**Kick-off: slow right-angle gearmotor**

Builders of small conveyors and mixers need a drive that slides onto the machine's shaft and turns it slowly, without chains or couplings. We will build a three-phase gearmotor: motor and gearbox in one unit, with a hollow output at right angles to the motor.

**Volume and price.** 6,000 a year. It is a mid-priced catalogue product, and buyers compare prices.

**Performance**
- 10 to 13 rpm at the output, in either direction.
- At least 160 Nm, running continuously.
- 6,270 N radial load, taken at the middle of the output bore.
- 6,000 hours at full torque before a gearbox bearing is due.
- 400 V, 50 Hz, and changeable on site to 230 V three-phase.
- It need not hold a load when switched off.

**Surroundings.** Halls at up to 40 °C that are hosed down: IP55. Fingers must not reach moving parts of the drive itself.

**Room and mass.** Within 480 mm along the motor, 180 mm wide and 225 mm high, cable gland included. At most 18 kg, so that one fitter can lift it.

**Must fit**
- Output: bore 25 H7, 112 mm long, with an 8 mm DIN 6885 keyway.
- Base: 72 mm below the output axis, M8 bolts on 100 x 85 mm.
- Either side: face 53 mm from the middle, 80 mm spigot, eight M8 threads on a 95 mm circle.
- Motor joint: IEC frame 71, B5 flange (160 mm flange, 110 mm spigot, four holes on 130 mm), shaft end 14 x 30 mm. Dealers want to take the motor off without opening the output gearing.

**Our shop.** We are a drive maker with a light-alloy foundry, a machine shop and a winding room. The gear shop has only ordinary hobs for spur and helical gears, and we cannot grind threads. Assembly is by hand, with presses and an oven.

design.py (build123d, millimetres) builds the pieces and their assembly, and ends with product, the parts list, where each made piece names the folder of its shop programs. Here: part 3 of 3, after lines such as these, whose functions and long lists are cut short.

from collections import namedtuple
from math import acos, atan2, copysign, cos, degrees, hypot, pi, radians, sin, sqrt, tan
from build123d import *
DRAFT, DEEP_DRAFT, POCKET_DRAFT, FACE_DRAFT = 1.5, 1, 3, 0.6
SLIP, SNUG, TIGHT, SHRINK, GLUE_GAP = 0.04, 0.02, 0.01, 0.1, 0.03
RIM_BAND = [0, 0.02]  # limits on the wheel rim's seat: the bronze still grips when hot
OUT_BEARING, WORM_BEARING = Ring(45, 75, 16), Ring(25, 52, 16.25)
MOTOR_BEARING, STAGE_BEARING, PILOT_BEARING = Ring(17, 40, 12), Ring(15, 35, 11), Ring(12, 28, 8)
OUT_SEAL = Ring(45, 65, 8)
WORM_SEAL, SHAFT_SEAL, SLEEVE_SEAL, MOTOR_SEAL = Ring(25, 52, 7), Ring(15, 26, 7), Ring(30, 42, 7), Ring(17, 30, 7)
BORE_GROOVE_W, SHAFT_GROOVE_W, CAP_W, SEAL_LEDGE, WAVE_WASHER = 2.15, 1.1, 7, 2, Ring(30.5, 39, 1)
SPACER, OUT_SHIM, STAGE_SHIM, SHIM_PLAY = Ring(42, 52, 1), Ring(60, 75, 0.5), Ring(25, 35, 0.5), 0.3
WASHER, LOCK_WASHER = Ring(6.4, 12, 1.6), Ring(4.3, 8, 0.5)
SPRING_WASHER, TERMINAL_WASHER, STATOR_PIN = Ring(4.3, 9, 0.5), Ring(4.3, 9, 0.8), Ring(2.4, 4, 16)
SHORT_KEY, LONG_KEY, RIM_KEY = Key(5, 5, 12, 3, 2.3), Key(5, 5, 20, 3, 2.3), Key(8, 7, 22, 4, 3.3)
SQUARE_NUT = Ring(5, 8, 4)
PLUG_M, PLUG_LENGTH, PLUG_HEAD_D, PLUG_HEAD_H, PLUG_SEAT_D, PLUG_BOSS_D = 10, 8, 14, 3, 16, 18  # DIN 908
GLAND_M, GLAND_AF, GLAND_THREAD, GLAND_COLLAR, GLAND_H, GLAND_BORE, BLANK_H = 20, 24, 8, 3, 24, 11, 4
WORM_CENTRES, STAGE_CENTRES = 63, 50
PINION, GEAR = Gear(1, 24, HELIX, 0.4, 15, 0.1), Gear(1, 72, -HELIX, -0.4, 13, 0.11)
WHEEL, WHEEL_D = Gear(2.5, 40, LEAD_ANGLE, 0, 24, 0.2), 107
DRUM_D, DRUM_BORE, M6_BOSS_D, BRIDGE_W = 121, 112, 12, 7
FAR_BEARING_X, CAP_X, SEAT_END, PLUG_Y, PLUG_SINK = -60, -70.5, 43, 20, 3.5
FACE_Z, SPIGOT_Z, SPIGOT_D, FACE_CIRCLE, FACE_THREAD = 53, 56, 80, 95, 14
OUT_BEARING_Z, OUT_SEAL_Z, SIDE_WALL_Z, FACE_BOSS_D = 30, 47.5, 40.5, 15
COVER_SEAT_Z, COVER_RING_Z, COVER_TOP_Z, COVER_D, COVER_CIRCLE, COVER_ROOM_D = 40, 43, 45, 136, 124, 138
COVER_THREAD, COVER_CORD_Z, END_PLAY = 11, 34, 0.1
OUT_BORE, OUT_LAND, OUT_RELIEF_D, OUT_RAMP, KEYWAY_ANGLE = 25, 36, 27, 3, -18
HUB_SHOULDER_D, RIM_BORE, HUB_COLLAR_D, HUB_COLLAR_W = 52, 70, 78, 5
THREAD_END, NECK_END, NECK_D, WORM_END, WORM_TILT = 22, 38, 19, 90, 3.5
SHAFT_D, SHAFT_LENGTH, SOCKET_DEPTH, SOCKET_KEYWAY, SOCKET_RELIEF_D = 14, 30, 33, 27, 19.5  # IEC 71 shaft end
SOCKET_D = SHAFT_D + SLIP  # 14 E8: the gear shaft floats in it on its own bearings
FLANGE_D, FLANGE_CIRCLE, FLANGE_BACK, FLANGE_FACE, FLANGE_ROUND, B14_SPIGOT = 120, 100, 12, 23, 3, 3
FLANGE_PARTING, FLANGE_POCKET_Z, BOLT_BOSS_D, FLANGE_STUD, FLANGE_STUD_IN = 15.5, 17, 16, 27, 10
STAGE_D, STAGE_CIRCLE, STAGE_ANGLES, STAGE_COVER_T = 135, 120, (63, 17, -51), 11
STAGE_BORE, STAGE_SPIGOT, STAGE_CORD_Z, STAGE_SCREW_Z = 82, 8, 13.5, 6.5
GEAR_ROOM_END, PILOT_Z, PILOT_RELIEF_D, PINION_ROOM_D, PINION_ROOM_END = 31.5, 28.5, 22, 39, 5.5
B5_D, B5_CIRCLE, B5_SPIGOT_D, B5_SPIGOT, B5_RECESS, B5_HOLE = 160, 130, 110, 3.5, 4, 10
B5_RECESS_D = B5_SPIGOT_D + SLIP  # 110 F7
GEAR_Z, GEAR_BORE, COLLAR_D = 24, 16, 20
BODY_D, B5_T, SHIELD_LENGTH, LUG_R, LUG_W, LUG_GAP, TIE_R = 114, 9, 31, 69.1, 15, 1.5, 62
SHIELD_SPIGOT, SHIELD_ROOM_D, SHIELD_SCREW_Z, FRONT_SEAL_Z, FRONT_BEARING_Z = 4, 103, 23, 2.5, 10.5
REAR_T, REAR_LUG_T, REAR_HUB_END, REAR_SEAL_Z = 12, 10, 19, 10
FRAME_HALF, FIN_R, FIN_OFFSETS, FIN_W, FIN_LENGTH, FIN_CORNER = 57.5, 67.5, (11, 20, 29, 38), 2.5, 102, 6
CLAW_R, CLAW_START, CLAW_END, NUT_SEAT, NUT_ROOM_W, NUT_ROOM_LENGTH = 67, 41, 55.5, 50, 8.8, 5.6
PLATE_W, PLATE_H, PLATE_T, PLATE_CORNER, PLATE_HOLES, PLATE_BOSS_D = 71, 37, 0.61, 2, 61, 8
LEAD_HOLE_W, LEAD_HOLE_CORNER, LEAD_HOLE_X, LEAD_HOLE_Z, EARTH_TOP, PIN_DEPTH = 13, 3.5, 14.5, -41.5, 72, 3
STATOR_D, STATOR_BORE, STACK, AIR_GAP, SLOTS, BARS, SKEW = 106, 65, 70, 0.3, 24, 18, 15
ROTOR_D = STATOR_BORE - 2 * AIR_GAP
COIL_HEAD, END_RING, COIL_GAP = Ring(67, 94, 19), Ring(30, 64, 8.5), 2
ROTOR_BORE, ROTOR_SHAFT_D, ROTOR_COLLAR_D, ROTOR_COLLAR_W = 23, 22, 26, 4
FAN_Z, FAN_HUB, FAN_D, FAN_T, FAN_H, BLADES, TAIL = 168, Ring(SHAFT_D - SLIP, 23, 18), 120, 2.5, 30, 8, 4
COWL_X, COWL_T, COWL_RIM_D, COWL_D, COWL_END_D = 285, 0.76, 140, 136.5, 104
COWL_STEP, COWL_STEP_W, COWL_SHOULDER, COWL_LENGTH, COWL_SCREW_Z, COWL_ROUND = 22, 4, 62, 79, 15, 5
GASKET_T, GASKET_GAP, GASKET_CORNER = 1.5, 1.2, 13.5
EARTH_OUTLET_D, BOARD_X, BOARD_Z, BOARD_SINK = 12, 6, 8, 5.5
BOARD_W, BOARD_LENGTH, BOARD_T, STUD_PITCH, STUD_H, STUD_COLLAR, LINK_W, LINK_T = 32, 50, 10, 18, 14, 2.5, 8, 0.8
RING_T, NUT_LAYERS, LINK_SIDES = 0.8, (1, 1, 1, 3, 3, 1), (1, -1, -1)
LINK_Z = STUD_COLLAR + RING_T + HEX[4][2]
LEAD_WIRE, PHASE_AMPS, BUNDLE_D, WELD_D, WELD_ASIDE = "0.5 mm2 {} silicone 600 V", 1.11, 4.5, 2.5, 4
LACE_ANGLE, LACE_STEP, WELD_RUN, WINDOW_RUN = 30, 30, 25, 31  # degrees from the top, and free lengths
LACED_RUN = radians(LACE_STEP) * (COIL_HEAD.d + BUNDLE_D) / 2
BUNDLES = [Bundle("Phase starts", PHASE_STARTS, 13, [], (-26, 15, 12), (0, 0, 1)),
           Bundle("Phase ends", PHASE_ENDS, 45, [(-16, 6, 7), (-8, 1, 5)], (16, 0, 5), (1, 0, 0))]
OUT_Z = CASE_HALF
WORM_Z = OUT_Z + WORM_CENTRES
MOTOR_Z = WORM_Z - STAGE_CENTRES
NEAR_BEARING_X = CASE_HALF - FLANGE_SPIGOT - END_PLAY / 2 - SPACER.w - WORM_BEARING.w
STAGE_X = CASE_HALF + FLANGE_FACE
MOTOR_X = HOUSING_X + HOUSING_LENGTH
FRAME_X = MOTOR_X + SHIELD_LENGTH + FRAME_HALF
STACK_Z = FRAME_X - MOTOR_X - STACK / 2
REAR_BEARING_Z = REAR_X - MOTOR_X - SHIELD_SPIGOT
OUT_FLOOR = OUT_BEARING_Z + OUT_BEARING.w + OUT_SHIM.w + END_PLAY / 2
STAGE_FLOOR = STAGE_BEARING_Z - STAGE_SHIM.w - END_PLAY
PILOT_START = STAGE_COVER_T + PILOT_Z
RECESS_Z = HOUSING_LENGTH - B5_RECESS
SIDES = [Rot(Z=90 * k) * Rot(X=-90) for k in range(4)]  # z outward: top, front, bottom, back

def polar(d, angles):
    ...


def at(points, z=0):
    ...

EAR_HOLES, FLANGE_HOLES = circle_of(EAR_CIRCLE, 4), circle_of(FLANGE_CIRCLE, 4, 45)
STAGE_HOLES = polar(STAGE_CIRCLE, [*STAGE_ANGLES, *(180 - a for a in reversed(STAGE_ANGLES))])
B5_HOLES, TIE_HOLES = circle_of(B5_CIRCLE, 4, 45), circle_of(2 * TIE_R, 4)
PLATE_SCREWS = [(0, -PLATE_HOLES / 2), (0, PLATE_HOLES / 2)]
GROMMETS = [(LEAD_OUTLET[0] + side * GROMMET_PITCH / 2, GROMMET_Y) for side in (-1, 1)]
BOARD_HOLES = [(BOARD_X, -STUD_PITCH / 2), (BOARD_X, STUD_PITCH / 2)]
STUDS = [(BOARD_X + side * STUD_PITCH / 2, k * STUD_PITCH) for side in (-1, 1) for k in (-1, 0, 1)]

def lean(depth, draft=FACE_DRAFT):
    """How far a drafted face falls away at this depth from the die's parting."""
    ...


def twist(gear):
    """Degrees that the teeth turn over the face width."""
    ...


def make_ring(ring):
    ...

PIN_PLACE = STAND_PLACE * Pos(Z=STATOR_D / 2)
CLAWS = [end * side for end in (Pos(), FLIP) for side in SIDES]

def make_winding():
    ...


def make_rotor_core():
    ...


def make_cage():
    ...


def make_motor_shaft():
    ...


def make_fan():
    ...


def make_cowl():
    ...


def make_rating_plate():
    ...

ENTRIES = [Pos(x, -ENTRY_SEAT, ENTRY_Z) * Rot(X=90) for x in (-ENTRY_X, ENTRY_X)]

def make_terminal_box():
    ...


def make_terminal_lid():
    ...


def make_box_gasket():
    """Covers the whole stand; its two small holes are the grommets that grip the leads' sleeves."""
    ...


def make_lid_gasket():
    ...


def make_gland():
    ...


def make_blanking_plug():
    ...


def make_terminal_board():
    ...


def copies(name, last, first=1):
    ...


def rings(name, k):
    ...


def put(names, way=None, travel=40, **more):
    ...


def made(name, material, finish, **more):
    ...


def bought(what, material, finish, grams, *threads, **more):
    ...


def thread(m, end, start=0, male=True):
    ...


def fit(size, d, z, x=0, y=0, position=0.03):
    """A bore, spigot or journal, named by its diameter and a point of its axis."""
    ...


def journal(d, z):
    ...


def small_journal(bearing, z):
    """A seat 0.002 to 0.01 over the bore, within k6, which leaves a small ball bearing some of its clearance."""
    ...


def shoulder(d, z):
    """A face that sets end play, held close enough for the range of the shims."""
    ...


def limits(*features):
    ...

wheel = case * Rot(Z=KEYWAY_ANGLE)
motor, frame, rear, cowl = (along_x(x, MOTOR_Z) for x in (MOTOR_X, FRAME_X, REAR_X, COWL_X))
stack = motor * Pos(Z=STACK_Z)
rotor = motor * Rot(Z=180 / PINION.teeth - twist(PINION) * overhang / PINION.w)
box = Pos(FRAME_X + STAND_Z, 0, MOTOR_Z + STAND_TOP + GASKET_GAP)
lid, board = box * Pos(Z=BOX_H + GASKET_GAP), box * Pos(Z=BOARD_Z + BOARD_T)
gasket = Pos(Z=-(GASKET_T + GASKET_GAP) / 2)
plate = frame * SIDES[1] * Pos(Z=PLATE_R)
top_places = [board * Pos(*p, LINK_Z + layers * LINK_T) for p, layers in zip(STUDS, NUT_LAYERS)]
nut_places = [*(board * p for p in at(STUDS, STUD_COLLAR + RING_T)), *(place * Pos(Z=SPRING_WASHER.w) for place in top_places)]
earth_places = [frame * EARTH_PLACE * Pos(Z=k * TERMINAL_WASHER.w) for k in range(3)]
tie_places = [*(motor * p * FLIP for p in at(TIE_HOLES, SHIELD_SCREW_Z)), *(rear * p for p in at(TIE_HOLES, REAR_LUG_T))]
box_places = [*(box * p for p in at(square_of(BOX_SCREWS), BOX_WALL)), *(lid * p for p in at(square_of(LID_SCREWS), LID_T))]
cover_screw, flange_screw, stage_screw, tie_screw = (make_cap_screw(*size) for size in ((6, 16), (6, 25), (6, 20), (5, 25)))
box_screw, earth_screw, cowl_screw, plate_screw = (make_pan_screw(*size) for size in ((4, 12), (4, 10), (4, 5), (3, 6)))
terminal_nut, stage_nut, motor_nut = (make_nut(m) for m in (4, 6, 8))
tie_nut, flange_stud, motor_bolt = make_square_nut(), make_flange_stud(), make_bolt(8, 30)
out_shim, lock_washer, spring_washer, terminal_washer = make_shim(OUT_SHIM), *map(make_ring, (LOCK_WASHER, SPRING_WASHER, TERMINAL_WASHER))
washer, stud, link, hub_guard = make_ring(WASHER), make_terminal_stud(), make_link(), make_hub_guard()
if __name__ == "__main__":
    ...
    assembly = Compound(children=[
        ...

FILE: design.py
        frame * PIN_PLACE * Pos(Z=-PIN_DEPTH) * make_ring(STATOR_PIN),  # Stator pin-1
        stack * make_winding(),  # Winding-1
        stack * make_rotor_core(),  # Rotor core-1
        stack * make_cage(),  # Cage-1
        rotor * make_motor_shaft(),  # Motor shaft-1
        motor * Pos(Z=REAR_BEARING_Z + MOTOR_BEARING.w) * make_ring(WAVE_WASHER),  # Wave washer-1
        rotor * Pos(Z=FAN_Z) * make_fan(),  # Fan-1
        cowl * make_cowl(),  # Cowl-1
        *[place * tie_screw for place in tie_places],  # Shield screw
        *[frame * claw * Pos(0, NUT_SEAT - lean(CLAW_R - TIE_R + SQUARE_NUT.d / 2, DEEP_DRAFT), TIE_R) * Rot(X=90) * tie_nut for claw in CLAWS],  # Shield nut
        *[cowl * side * Pos(0, -COWL_SCREW_Z, COWL_RIM_D / 2) * cowl_screw for side in SIDES],  # Cowl screw
        plate * make_rating_plate(),  # Rating plate-1
        *[plate * p * plate_screw for p in at(PLATE_SCREWS, PLATE_T)],  # Plate screw
        box * gasket * make_box_gasket(),  # Box gasket-1
        box * make_terminal_box(),  # Terminal box-1
        lid * gasket * make_lid_gasket(),  # Lid gasket-1
        lid * make_terminal_lid(),  # Terminal lid-1
        *[place * lock_washer for place in box_places],  # Lock washer
        *[place * Pos(Z=LOCK_WASHER.w) * box_screw for place in box_places],  # Box screw
        box * Pos(Z=BOARD_Z) * make_terminal_board(),  # Terminal board-1
        *[board * p * stud for p in at(STUDS)],  # Terminal stud
        *[board * Pos(STUDS[-1][0], side * STUD_PITCH / 2, LINK_Z + k * LINK_T) * link for k, side in enumerate(LINK_SIDES)],  # Star link
        *[board * p * terminal_washer for p in at(STUDS[:4], LINK_Z)],  # Terminal washer
        *[place * spring_washer for place in top_places],  # Spring washer
        *[place * terminal_nut for place in nut_places],  # Terminal nut
        *[board * p * box_screw for p in at(BOARD_HOLES, -BOARD_SINK)],  # Board screw
        *[place * terminal_washer for place in earth_places[:2]],  # Lug washer
        earth_places[2] * spring_washer,  # Earth washer-1
        earth_places[2] * Pos(Z=SPRING_WASHER.w) * earth_screw,  # Earth screw-1
        box * ENTRIES[0] * Rot(Z=22) * make_gland(),  # Cable gland-1
        box * ENTRIES[1] * make_blanking_plug(),  # Blanking plug-1
    ])

    PAINT, ALLOY, GEAR_STEEL, CORE_STEEL = "#b9cdc6 paint", "aluminium A380", "case-hardening steel 20MnCr5", "electrical steel M400-50A"
    RIGHT, LEFT, BACK, FRONT, ABOVE, BELOW = [1, 0, 0], [-1, 0, 0], [0, 1, 0], [0, -1, 0], [0, 0, 1], [0, 0, -1]
    castings = ["Casing", "Output cover", "Input flange", "Stage cover", "Stage housing", "Flange shield", "Motor frame",
                "Rear shield", "Terminal box", "Terminal lid"]
    plated = {"Cover screw": "ISO4762 M6x16", "Cover washer": "ISO7089 M6", "Flange screw": "ISO4762 M6x25", "Flange nut": "ISO4032 M6",
              "Stage screw": "ISO4762 M6x20", "Stage nut": "ISO4032 M6", "End bolt": "ISO4017 M5x12", "Motor bolt": "ISO4017 M8x30",
              "Motor nut": "ISO4032 M8", "Cowl screw": "ISO7045 M4x5", "Box screw": "ISO7045 M4x12", "Board screw": "ISO7045 M4x12",
              "Earth screw": "ISO7045 M4x10", "Earth washer": "DIN137 M4", "Spring washer": "DIN137 M4", "Flange stud": f"ROD M6x{FLANGE_STUD}"}
    bearings = {"Output bearing": 6009, "Shaft bearing": 6202, "Pilot bearing": 6001}
    seals = {"Output seal": OUT_SEAL, "Input seal": WORM_SEAL, "Shaft seal": SHAFT_SEAL, "Sleeve seal": SLEEVE_SEAL, "Motor seal": MOTOR_SEAL}
    shims = {"Spacer": SPACER, "Output shim": OUT_SHIM, "Stage shim": STAGE_SHIM}
    keys = {"Rim key": RIM_KEY, "Worm key": LONG_KEY, "Shaft key": SHORT_KEY}

    def in_box(*point):
        return tuple((box * Pos(*point)).position)

    def on_coil_head(x, lace, d, way):
        """A weld or lace, d across, that is made on the drive-end coil head before impregnation and points toward the frame's window."""
        place = Pos(x, 0, MOTOR_Z) * Rot(X=-LACE_ANGLE - lace * LACE_STEP) * Pos(Z=(COIL_HEAD.d + d) / 2)
        return {"on": "Winding-1", "after": "Winding-1", "at": tuple(place.position), way: tuple(-place.y_axis.direction)}

    def harness(row, bundle):
        """Three leads from their sleeved welds, laced down with glass tape, through window, gasket and box floor to one row of studs."""
        grommet, first = in_box(*GROMMETS[row], -GASKET_GAP / 2), row * len(bundle.leads) + 1
        holds = {"grommet": {"by": "Box gasket-1", "at": grommet, "along": ABOVE, "after": "Box gasket-1"},
                 "fork": {"at": in_box(*bundle.fork), "along": bundle.along}}
        sleeved = [["lace 0", WINDOW_RUN, "grommet", bundle.length, *(in_box(*p) for p in bundle.via), "fork"]]
        ends, plain, wires = {}, [], []
        for k in range(first + len(bundle.leads)):
            holds[f"lace {k}"] = {"by": "tape", **on_coil_head(grommet[0], k, BUNDLE_D, "along")}
            if k:
                (sleeved if k <= first else plain).append([f"lace {k}", LACED_RUN, f"lace {k - 1}"])
        for k, (net, colour, angle, length, bow) in enumerate(bundle.leads, first):
            ends[f"coil {net}"] = {"by": "weld", **on_coil_head(grommet[0] - WELD_ASIDE, k + 1, WELD_D, "out")}
            # The rings are crimped on once the leads are through the gasket.
            ends[net] = {"on": f"Terminal stud-{k}", "by": "ring M4", "at": in_box(*STUDS[k - 1], BOARD_Z + BOARD_T + STUD_COLLAR),
                         "out": [*polar(2, [angle])[0], 0], "row": ABOVE, "after": "Board screw-1", "fitted_in_place": True}
            sleeved.append([f"coil {net}", WELD_RUN, f"lace {k}"])
            plain.append(["fork", length, in_box(*bow), net])
            wires.append([net, f"coil {net}.1", f"{net}.1", LEAD_WIRE.format(colour), PHASE_AMPS])
        runs = [*({"via": run, "cover": "white sleeve"} for run in sleeved), *plain]
        return {"name": bundle.name, "after": "@stator", "ends": ends, "holds": holds, "runs": runs, "wires": wires}

    product = {
        "name": "Worm gearmotor with helical pre-stage",
        "yearly": 6000,
        "pieces": {
            **{name: made(name, ALLOY, PAINT)[name] for name in castings},
            **made("Worm", "alloy steel 42CrMo4", "steel"), **made("Gear", GEAR_STEEL, "steel"), **made("Pinion", GEAR_STEEL, "steel"),
            **made("Wheel rim", "bronze CuSn12", "bronze"), **made("Wheel hub", "cast iron GJL-300", "cast iron"),
            **{name: made(name, "steel C45", "steel")[name] for name in ("Gear shaft", "Motor shaft", "Sleeve", "End washer")},
            **made("Stator core", CORE_STEEL, "steel"), **made("Rotor core", CORE_STEEL, "steel"),
            **made("Winding", "copper winding", "copper"), **made("Cage", ALLOY, "aluminium"),
            **made("Fan", "PP", "black plastic"), **made("Cowl", "steel DC01", PAINT),
            **made("Hub guard", "steel DC01", PAINT),
            **made("Rating plate", "aluminium 1050-H14", "aluminium"),
            **made("Box gasket", "rubber NBR", "black rubber"), **made("Lid gasket", "rubber NBR", "black rubber"),
            **{name: {"bought": size, "material": "steel", "finish": "#c9a845 zinc steel"} for name, size in plated.items()},
            "Shield screw": {"bought": "ISO4762 M5x25", "material": "steel", "finish": "zinc flake steel"},
            "Shield nut": bought("DIN 557 square nut M5", "steel", "zinc steel", 1.3, thread(5, SQUARE_NUT.w, male=False)),
            "Terminal nut": {"bought": "ISO4032 M4", "material": "brass", "finish": "brass"},
            "Terminal washer": {"bought": "ISO7089 M4", "material": "brass", "finish": "brass"},
            # The earth core's ring lies between these two, off the bare aluminium and the turning head
            "Lug washer": {"bought": "ISO7089 M4", "material": "steel", "finish": "#c9a845 zinc steel"},
            # The teeth bite through the coat and earth box and lid through their screws; they are drawn flat
            "Lock washer": bought("DIN 6798 A serrated lock washer M4", "spring steel", "#c9a845 zinc steel", 0.2),
            # The pin takes the stator's torque when the hot frame has outgrown its shrink fit
            "Stator pin": bought("ISO 8752 spring pin 4 x 16", "spring steel", "blackened steel", 1),
            "Plate screw": {"bought": "ISO7045 M3x6", "finish": "stainless steel"},
            "Guard screw": {"bought": "ISO7045 M3x6", "finish": "stainless steel"},
            "Worm bearing inner": bought("cone of taper roller bearing 30205", "bearing steel 100Cr6", "steel", 100),
            "Worm bearing outer": bought("cup of taper roller bearing 30205", "bearing steel 100Cr6", "steel", 55),
            **{f"Motor bearing {ring}": bought("ball bearing 6203-2Z C3, greased for life", "bearing steel 100Cr6", "steel", grams)
               for ring, grams in (("inner", 20), ("outer", 45))},
            **{name: bought(f"DIN 988 shim {s.bore} x {s.d} x {s.w}, thickness picked at assembly", "steel", "steel", s.d * s.w // 8)
               for name, s in shims.items()},
            **{f"{name} {ring}": {"bought": f"BEARING {number}"} for name, number in bearings.items() for ring in ("inner", "outer")},
            **{name: bought(f"DIN 3760 lip seal {s.bore} x {s.d} x {s.w}", "rubber NBR", "black rubber", s.d // 3) for name, s in seals.items()},
            **{name: bought(f"DIN 6885 parallel key {k.w} x {k.h} x {k.length}", "steel C45", "steel", k.length // 4) for name, k in keys.items()},
            "Cover O-ring": {"bought": "ORING 107x2"}, "Flange O-ring": {"bought": "ORING 48x2"}, "Stage O-ring": {"bought": "ORING 77x2"},
            "Bore circlip": bought("DIN 472 circlip 52 x 2", "spring steel", "blackened steel", 9, flexible=True),
            "Shaft circlip": bought("DIN 471 circlip 14 x 1", "spring steel", "blackened steel", 1, flexible=True),
            "Gear circlip": bought("DIN 471 circlip 16 x 1", "spring steel", "blackened steel", 1, flexible=True),
            # Wave washers are drawn flat at their fitted height; this one stands 3 high when free
            "Wave washer": bought("wave washer for bearing 6203, 0.5 strip, 120 N as fitted", "spring steel", "blackened steel", 1.8, flexible=True),
            "End cap": bought("sealing end cap 52 x 7", "rubber NBR", "black rubber", 18),
            "Oil plug": bought("DIN 908 oil plug M10 x 1 with sealing ring", "steel", "zinc steel", 8, thread(PLUG_M, -PLUG_LENGTH)),
            # Gland and blanking plug are drawn in one with their sealing rings, the gland still shut
            "Cable gland": bought("cable gland M20 x 1.5", "PA6", "black plastic", 10, thread(GLAND_M, -GLAND_THREAD)),
            "Blanking plug": bought("blanking plug M20 x 1.5", "PA6", "black plastic", 4, thread(GLAND_M, -GLAND_THREAD)),
            "Terminal board": bought("motor terminal board, six M4 studs, 500 V", "bakelite", "brown plastic", 20),
            "Terminal stud": bought("motor terminal board, six M4 studs, 500 V", "brass", "brass", 3, thread(4, STUD_H, STUD_COLLAR)),
            "Star link": bought("terminal link, two M4 holes at 18", "brass", "brass", 1.4),
        },

        "bodies": {
            "frame": ["Casing-1"],
            "rotor": ["Motor shaft-1", "Rotor core-1", "Cage-1", "Fan-1", "Sleeve-1", "Pinion-1", "End washer-1", "End bolt-1",
                      "Shaft circlip-1", *copies("Shaft key", 3, 2), *copies("Motor bearing inner", 2)],
            "worm": ["Worm-1", "Gear shaft-1", "Gear-1", "Worm key-1", "Shaft key-1", "Gear circlip-1", "Shaft bearing inner-1",
                     "Pilot bearing inner-1", *copies("Worm bearing inner", 2)],
            "output": ["Wheel hub-1", "Wheel rim-1", "Rim key-1", *copies("Output bearing inner", 2)],
        },
        "joins": [
            *[[part, host, "press"] for host, parts in {
                "Wheel hub-1": ["Wheel rim-1", *copies("Output bearing inner", 2)],
                "Worm-1": copies("Worm bearing inner", 2),
                "Gear shaft-1": ["Gear-1", "Shaft bearing inner-1", "Pilot bearing inner-1"],
                "Motor shaft-1": ["Rotor core-1", "Fan-1", *copies("Motor bearing inner", 2)],
                "Casing-1": ["End cap-1", "Output seal-2"], "Output cover-1": ["Output seal-1"], "Input flange-1": ["Input seal-1"],
                "Stage cover-1": ["Shaft seal-1"], "Stage housing-1": ["Sleeve seal-1"],
                "Flange shield-1": ["Motor seal-1"], "Rear shield-1": ["Motor seal-2"], "Motor frame-1": ["Stator core-1", "Stator pin-1"],
            }.items() for part in parts],
            ["Sleeve-1", "Motor shaft-1", "glue"],  # retaining compound, which also keeps the oil from creeping along the shaft
            ["End bolt-1", "Motor shaft-1", "glue"],  # thread lock, which the standing screws have too
            *[[stud, "Stage cover-1", "glue"] for stud in copies("Flange stud", 4)],  # set with thread lock
            ["Winding-1", "Stator core-1", "glue"],  # held by slot liners, wedges and varnish
            ["Cage-1", "Rotor core-1", "overmould"],  # die cast through the core's slots
        ],
        "joints": [
            {"name": "motor", "type": "hinge", "on": "frame", "moves": "rotor", "at": [FRAME_X, 0, MOTOR_Z], "axis": RIGHT},
            {"name": "worm", "type": "hinge", "on": "frame", "moves": "worm", "at": [0, 0, WORM_Z], "axis": RIGHT},
            {"name": "output", "type": "hinge", "on": "frame", "moves": "output", "at": [0, 0, OUT_Z], "axis": FRONT},
        ],
        "couples": [
            {"follows": "worm", "drive": "motor", "ratio": -PINION.teeth / GEAR.teeth, "between": ["Gear-1", "Pinion-1"]},
            {"follows": "output", "drive": "worm", "ratio": 1 / WHEEL.teeth, "between": ["Wheel rim-1", "Worm-1"]},
        ],
        # Supply cable, earth core, fuses and overload relay are the installer's
        "harnesses": [harness(row, bundle) for row, bundle in enumerate(BUNDLES)],
        "order": [
            put("Casing-1"), put("Output shim-2", FRONT, 105),
            {"group": "wheel", "steps": [put("Wheel hub-1"), put("Rim key-1", tuple(wheel.x_axis.direction)), put("Wheel rim-1", FRONT, 75),
                                         put(rings("Output bearing", 1), FRONT), put(rings("Output bearing", 2), BACK)]},
            put("@wheel", FRONT, 115),
            {"group": "cover", "steps": [put("Output cover-1"), put("Cover O-ring-1", BACK), put("Output shim-1", BACK)]},
            put("@cover", FRONT), put(copies("Cover washer", 8), FRONT), put(copies("Cover screw", 8), FRONT),
            {"group": "worm", "steps": [put("Worm-1"), put("Worm bearing inner-2", RIGHT, 45)]},
            # The worm slides in aslant over the wheel and drops into its throat; it stands on its socket end while the far cone is pressed on.
            put("@worm", turn={"at": [WORM_END, 0, WORM_Z], "axis": BACK, "angle": WORM_TILT}, path=[[140, 0, -lean(140, WORM_TILT)]]),
            put("Worm bearing outer-2", RIGHT, 45), put("Worm bearing inner-1", LEFT), put("Worm bearing outer-1", LEFT),
            put("Bore circlip-1", LEFT), put("Spacer-1", RIGHT),
            {"group": "flange", "steps": [put("Input flange-1"), put("Flange O-ring-1", LEFT), put("Input seal-1", RIGHT)]},
            put("@flange", RIGHT), put(copies("Flange screw", 4), RIGHT), put("End cap-1", LEFT),
            put("Output seal-1", FRONT), put("Output seal-2", BACK), put("Oil plug-1", LEFT),
            put("Hub guard-1", FRONT), put(copies("Guard screw", 4), FRONT),
            put("Hub guard-2", BACK), put(copies("Guard screw", 8, 5), BACK),
            {"group": "rotor", "steps": [put("Rotor core-1"), put("Cage-1", RIGHT), put("Motor shaft-1", LEFT, 150),
                                         put(rings("Motor bearing", 1), LEFT, 60), put(rings("Motor bearing", 2), RIGHT, 60)]},
            {"group": "stator", "steps": [put("Stator core-1"), put("Winding-1", in_place="wound")]},
            {"group": "flange shield", "steps": [put("Flange shield-1"), put("Motor seal-1", RIGHT)]},
            {"group": "rear shield", "steps": [put("Rear shield-1"), put("Motor seal-2", LEFT)]},
            {"group": "motor", "steps": [
                put("Motor frame-1"), put("@stator", RIGHT, 120), put("Stator pin-1", ABOVE),
                *[put(f"Shield nut-{k}", tuple((frame * claw).z_axis.direction)) for k, claw in enumerate(CLAWS, 1)],
                put("@flange shield", LEFT), put("@rotor", RIGHT, 185), put("Wave washer-1", RIGHT, 45), put("@rear shield", RIGHT, 60),
                put(copies("Shield screw", 4), LEFT, 60), put(copies("Shield screw", 8, 5), RIGHT),
                put("Shaft key-3", tuple(rotor.x_axis.direction)), put("Fan-1", RIGHT), put("Shaft circlip-1", RIGHT), put("Cowl-1", RIGHT, 80),
                *[put(f"Cowl screw-{k}", way) for k, way in enumerate((ABOVE, FRONT, BELOW, BACK), 1)],
                put("Rating plate-1", FRONT), put(copies("Plate screw", 2), FRONT),
                *[put(names, ABOVE) for names in (
                    "Box gasket-1", "Terminal box-1", copies("Lock washer", 4), copies("Box screw", 4),
                    ["Terminal board-1", *copies("Terminal stud", 6)], copies("Board screw", 2),
                    copies("Terminal nut", 6), copies("Terminal washer", 4), *copies("Star link", 3), copies("Spring washer", 6),
                    copies("Terminal nut", 12, 7), *copies("Lug washer", 2), "Earth washer-1", "Earth screw-1")],
                put(["Cable gland-1", "Blanking plug-1"], FRONT),
                *[put(names, ABOVE) for names in ("Lid gasket-1", "Terminal lid-1", copies("Lock washer", 8, 5), copies("Box screw", 8, 5))],
                put("Sleeve-1", LEFT), put("Shaft key-2", tuple(rotor.x_axis.direction)),
                put("Pinion-1", LEFT), put("End washer-1", LEFT), put("End bolt-1", LEFT)]},
            {"group": "housing", "steps": [put("Stage housing-1"), put("Sleeve seal-1", RIGHT), put("Oil plug-2", BACK),
                                           put("Motor bolt-1", BACK), put("Motor bolt-2", FRONT)]},
            {"group": "gear", "steps": [put("Gear shaft-1"), put("Shaft key-1", BACK), put("Gear-1", RIGHT), put("Gear circlip-1", RIGHT),
                                        put(rings("Shaft bearing", 1), LEFT, 60), put(rings("Pilot bearing", 1), RIGHT)]},
            {"group": "stage cover", "steps": [put("Stage cover-1"), put("Stage O-ring-1", RIGHT), put("Shaft seal-1", RIGHT),
                                               put("Stage shim-1", RIGHT), put(copies("Flange stud", 4), LEFT)]},
            {"group": "drive", "steps": [
                put("@motor"), put("@housing", LEFT, 65), put(copies("Motor bolt", 4, 3), LEFT),
                *[put(f"Motor nut-{k}", path=[[17, 0, 0], [0, x, y]]) for k, (x, y) in enumerate(B5_HOLES, 1)],
                put("@gear", LEFT, 45, lead=360 * GEAR.w / twist(GEAR), at=[STAGE_X, 0, WORM_Z]),
                put("@stage cover", LEFT, 60), put(copies("Stage screw", 6), LEFT),
                *[put(f"Stage nut-{k}", path=[[8, 0, 0], [0, 2 * x, 0]]) for k, (x, y) in enumerate(STAGE_HOLES, 1)],
                put("Worm key-1", BACK)]},
            put("@drive", RIGHT, 45),
            *[put(f"Flange nut-{k}", path=[[-6.2, 0, 0], [0, x, 0]]) for k, (x, y) in enumerate(FLANGE_HOLES, 1)],
        ],
        "show": [{"move": {"motor": 360 * WHEEL.teeth * GEAR.teeth / PINION.teeth}, "seconds": 5.3, "steady": True}],
        "carries": [{"on": ["Wheel hub-1"], "newtons": 6270}],
        # The worm box is filled for life by volume, plug end up; on its feet the oil then covers the worm's lower flanks.
        "fills": [{"in": "Casing-1", "of": "synthetic oil", "litres": 0.36}, {"in": "Stage housing-1", "of": "synthetic oil", "litres": 0.07}],
        "stands": False,
        "mounted": ["Casing-1"],
        "tolerances": {
            "Casing": limits(
                fit("H7", OUT_BEARING.d, 5 - OUT_FLOOR), fit("H7", DRUM_BORE, COVER_CORD_Z), shoulder(OUT_SEAL.d + 5, -OUT_FLOOR),
                *(fit("H7", WORM_BEARING.d, 0, x + 5, WORM_CENTRES, 0.04) for x in (FAR_BEARING_X, NEAR_BEARING_X))),
            "Output cover": limits(fit("H7", OUT_BEARING.d, OUT_FLOOR - 5), fit("h6", DRUM_BORE - SLIP, COVER_SEAT_Z - 1),
                                   shoulder(OUT_SEAL.d + 5, OUT_FLOOR)),
            "Input flange": limits(fit("h6", WORM_BEARING.d - SNUG, -1), fit("H7", SPIGOT_D, FLANGE_FACE - 2), fit("H8", WORM_SEAL.d, FLANGE_BACK)),
            "Worm": limits(*(journal(WORM_BEARING.bore + TIGHT, z + 5) for z in (FAR_BEARING_X, NEAR_BEARING_X)),
                           fit("H7", SOCKET_D, WORM_END - 5, position=0.02)),
            "Wheel hub": limits(*(journal(OUT_BEARING.bore + TIGHT, z) for z in (-OUT_FLOOR, OUT_FLOOR)), fit("H7", OUT_BORE, OUT_FLOOR),
                                fit(RIM_BAND, RIM_BORE + SHRINK, 0), *(shoulder(HUB_SHOULDER_D - 3, z) for z in (-OUT_BEARING_Z, OUT_BEARING_Z))),
            "Wheel rim": limits(fit("H6", RIM_BORE, 0)),
            "Stage cover": limits(fit("H7", STAGE_BEARING.d, STAGE_FLOOR + 5), fit("h6", SPIGOT_D - SNUG, -1),
                                  fit("h6", STAGE_BORE - SNUG, STAGE_COVER_T + 1), fit("H8", SHAFT_SEAL.d, 0), shoulder(STAGE_BEARING.d - 4, STAGE_FLOOR)),
            "Stage housing": limits(fit("H7", STAGE_BORE, 5), fit("H7", PILOT_BEARING.d, PILOT_Z + 5),
                                    fit("H7", B5_RECESS_D, RECESS_Z + 2, 0, -STAGE_CENTRES, 0.04), fit("H8", SLEEVE_SEAL.d, RECESS_Z - 3, 0, -STAGE_CENTRES, 0.04),
                                    shoulder(PILOT_BEARING.d - 3, PILOT_Z + PILOT_BEARING.w + END_PLAY)),
            "Gear shaft": limits(journal(SHAFT_D - SNUG, -5), small_journal(STAGE_BEARING, STAGE_FLOOR),
                                 journal(GEAR_BORE + 2 * TIGHT, GEAR_Z + 5), small_journal(PILOT_BEARING, PILOT_START + 5)),
            "Gear": limits(fit("H6", GEAR_BORE, 5)),
            "Pinion": limits(fit("H7", SHAFT_D, 5)),
            "Flange shield": limits(fit("H7", MOTOR_BEARING.d, FRONT_BEARING_Z + 5), fit("H8", MOTOR_SEAL.d, FRONT_SEAL_Z + 3),
                                    fit("h6", B5_SPIGOT_D - SNUG, -1), fit("h6", STATOR_D - SLIP, SHIELD_LENGTH + 1)),
            "Motor frame": limits(fit("H7", STATOR_D, 0), fit("H7", STATOR_D, 2 - FRAME_HALF)),
            "Rear shield": limits(fit("H7", MOTOR_BEARING.d, 0), fit("H8", MOTOR_SEAL.d, REAR_SEAL_Z + 3), fit("h6", STATOR_D - SLIP, -1)),
            "Stator core": limits(fit("h6", STATOR_D + SHRINK, STACK / 2)),
            "Rotor core": limits(fit("H7", ROTOR_BORE, STACK / 2), fit("h7", ROTOR_D, STACK / 2, position=0.02)),
            "Motor shaft": limits(journal(SHAFT_D, -5), journal(ROTOR_BORE + SHRINK / 2, STACK_Z + 5),
                                  *(small_journal(MOTOR_BEARING, z + 5) for z in (FRONT_BEARING_Z, REAR_BEARING_Z))),
        },
        "spec": {
            "size": [436, 160, 203], "grams": 16220,
            "volts": 400, "ip": 55, "watts": 370, "rpm": 1370,  # power and speed at the motor's shaft; the output makes 11.4 rpm
            "mates": [["Casing-1", "worm box 063"], ["Wheel hub-1", "keyed hub 25"],
                      ["Flange shield-1", "IEC 71 B5 motor", [MOTOR_X, 0, MOTOR_Z], LEFT], ["Stage housing-1", "IEC 71 B5 bell"]],
            "loads": [{"joint": "output", "newton_metres": 184}],
        },
    }
